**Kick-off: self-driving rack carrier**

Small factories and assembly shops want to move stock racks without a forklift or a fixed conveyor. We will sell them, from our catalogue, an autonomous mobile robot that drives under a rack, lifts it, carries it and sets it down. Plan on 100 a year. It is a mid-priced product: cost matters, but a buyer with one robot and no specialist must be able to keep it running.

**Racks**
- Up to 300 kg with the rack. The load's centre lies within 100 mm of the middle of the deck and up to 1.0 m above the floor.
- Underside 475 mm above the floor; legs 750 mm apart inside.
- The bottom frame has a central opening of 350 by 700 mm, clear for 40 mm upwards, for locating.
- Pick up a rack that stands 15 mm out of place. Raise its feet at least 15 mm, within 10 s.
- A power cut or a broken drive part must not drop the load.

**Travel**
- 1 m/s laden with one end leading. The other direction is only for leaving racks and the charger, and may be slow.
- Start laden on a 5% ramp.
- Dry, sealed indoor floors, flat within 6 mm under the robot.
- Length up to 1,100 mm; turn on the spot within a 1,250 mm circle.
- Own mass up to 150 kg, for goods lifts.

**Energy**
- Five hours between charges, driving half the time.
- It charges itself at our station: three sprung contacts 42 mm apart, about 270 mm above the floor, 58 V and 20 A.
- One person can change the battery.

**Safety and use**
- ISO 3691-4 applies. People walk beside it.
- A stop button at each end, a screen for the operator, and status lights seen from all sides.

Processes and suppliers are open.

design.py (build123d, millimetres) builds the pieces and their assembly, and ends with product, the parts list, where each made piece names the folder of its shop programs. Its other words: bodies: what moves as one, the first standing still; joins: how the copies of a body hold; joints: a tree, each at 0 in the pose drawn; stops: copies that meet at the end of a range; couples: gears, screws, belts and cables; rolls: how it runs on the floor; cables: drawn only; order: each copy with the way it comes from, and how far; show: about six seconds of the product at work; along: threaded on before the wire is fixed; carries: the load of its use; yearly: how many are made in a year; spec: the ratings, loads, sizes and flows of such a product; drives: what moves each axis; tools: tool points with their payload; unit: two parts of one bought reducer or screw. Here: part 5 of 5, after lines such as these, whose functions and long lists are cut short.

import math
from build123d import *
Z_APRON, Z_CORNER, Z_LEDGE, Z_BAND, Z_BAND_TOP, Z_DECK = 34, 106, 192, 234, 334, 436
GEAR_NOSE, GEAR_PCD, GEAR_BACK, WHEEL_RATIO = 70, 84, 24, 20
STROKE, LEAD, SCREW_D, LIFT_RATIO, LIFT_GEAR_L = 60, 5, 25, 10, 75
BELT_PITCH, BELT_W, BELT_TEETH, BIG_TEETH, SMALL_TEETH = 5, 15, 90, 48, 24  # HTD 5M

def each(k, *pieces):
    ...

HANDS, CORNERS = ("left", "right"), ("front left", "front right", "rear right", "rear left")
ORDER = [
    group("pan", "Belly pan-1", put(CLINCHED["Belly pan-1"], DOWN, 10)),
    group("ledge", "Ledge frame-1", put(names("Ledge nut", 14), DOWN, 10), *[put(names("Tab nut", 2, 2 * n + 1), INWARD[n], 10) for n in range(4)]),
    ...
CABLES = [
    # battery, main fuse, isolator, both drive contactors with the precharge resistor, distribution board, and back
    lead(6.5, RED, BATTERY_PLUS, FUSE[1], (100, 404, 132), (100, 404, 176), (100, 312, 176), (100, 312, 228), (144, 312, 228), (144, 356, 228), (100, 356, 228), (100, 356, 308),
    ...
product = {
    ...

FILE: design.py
    "couples": [
        {"follows": "ball screw", "drive": "lift", "ratio": -360 / LEAD, "between": ["Ball screw-1", "Ball nut-1"], "unit": True},
        {"follows": "lift pulley", "drive": "ball screw", "between": ["Motor pulley-1", "Screw pulley-1"], "belt": "Belt-1", "ratio": BIG_TEETH / SMALL_TEETH},
        {"follows": "lift rotor", "drive": "lift pulley", "ratio": LIFT_RATIO, "between": ["Lift gearhead input-1", "Lift gearhead shaft-1"], "unit": True},
        *[{"follows": f"{hand} rotor", "drive": f"{hand} wheel", "ratio": WHEEL_RATIO, "between": each(k, "Wheel gearhead input", "Wheel gearhead flange"), "unit": True}
          for k, hand in enumerate(HANDS, 1)],
    ],
    "drives": [
        # 1.27 N m x 20 x 0.9; 3000 rpm at the motor give 1.18 m/s
        *[{"joint": f"{hand} wheel", "by": each(k, "Wheel servo case", "Wheel servo shaft"), "rated": 23, "peak": 68, "speed": 900, "brake": True} for k, hand in enumerate(HANDS, 1)],
        # 0.64 N m x 10 x 2 on a lead of 5 could give 13 kN; the drive limits the current to what the stops and the frame bear
        {"joint": "lift", "by": ["Lift servo case-1", "Lift servo shaft-1"], "rated": 4500, "peak": 6000, "speed": 12, "brake": True},
    ],
    # the load's centre lies within 100 of the deck's: the guides then drag 710 N, and the body keeps behind the bogies' pivots
    "tools": [{"on": "Top plate-1", "at": [0, 0, Z_DECK], "payload_kg": 300}],
    "carries": [{"on": ["Top plate-1"], "newtons": 2950}],
    "rolls": {"along": [0, 1, 0], "wheels": [*[[f"{hand} wheel", f"Tyre-{k}"] for k, hand in enumerate(HANDS, 1)],
                                             *[[f"{corner} roller {twin}", f"Castor wheel-{2 * k + n + 1}"] for k, corner in enumerate(CORNERS) for n, twin in enumerate("ab")]]},
    "cables": CABLES,
    "order": ORDER,
    "show": [
        {"light": True, "seconds": 0.4},
        {"move": {"roll": 50, **{f"{corner} swivel": 180 for corner in CORNERS}}, "seconds": 0.6},
        {"move": {"roll": 400}, "seconds": 1.2},
        {"move": {"lift": STROKE}, "seconds": 1.5},
        {"move": {"roll": 850}, "seconds": 1.4},
        {"move": {"lift": 0}, "seconds": 1.2},
    ],
    "spec": {"grams": 120000, "volts": 51.2},
}
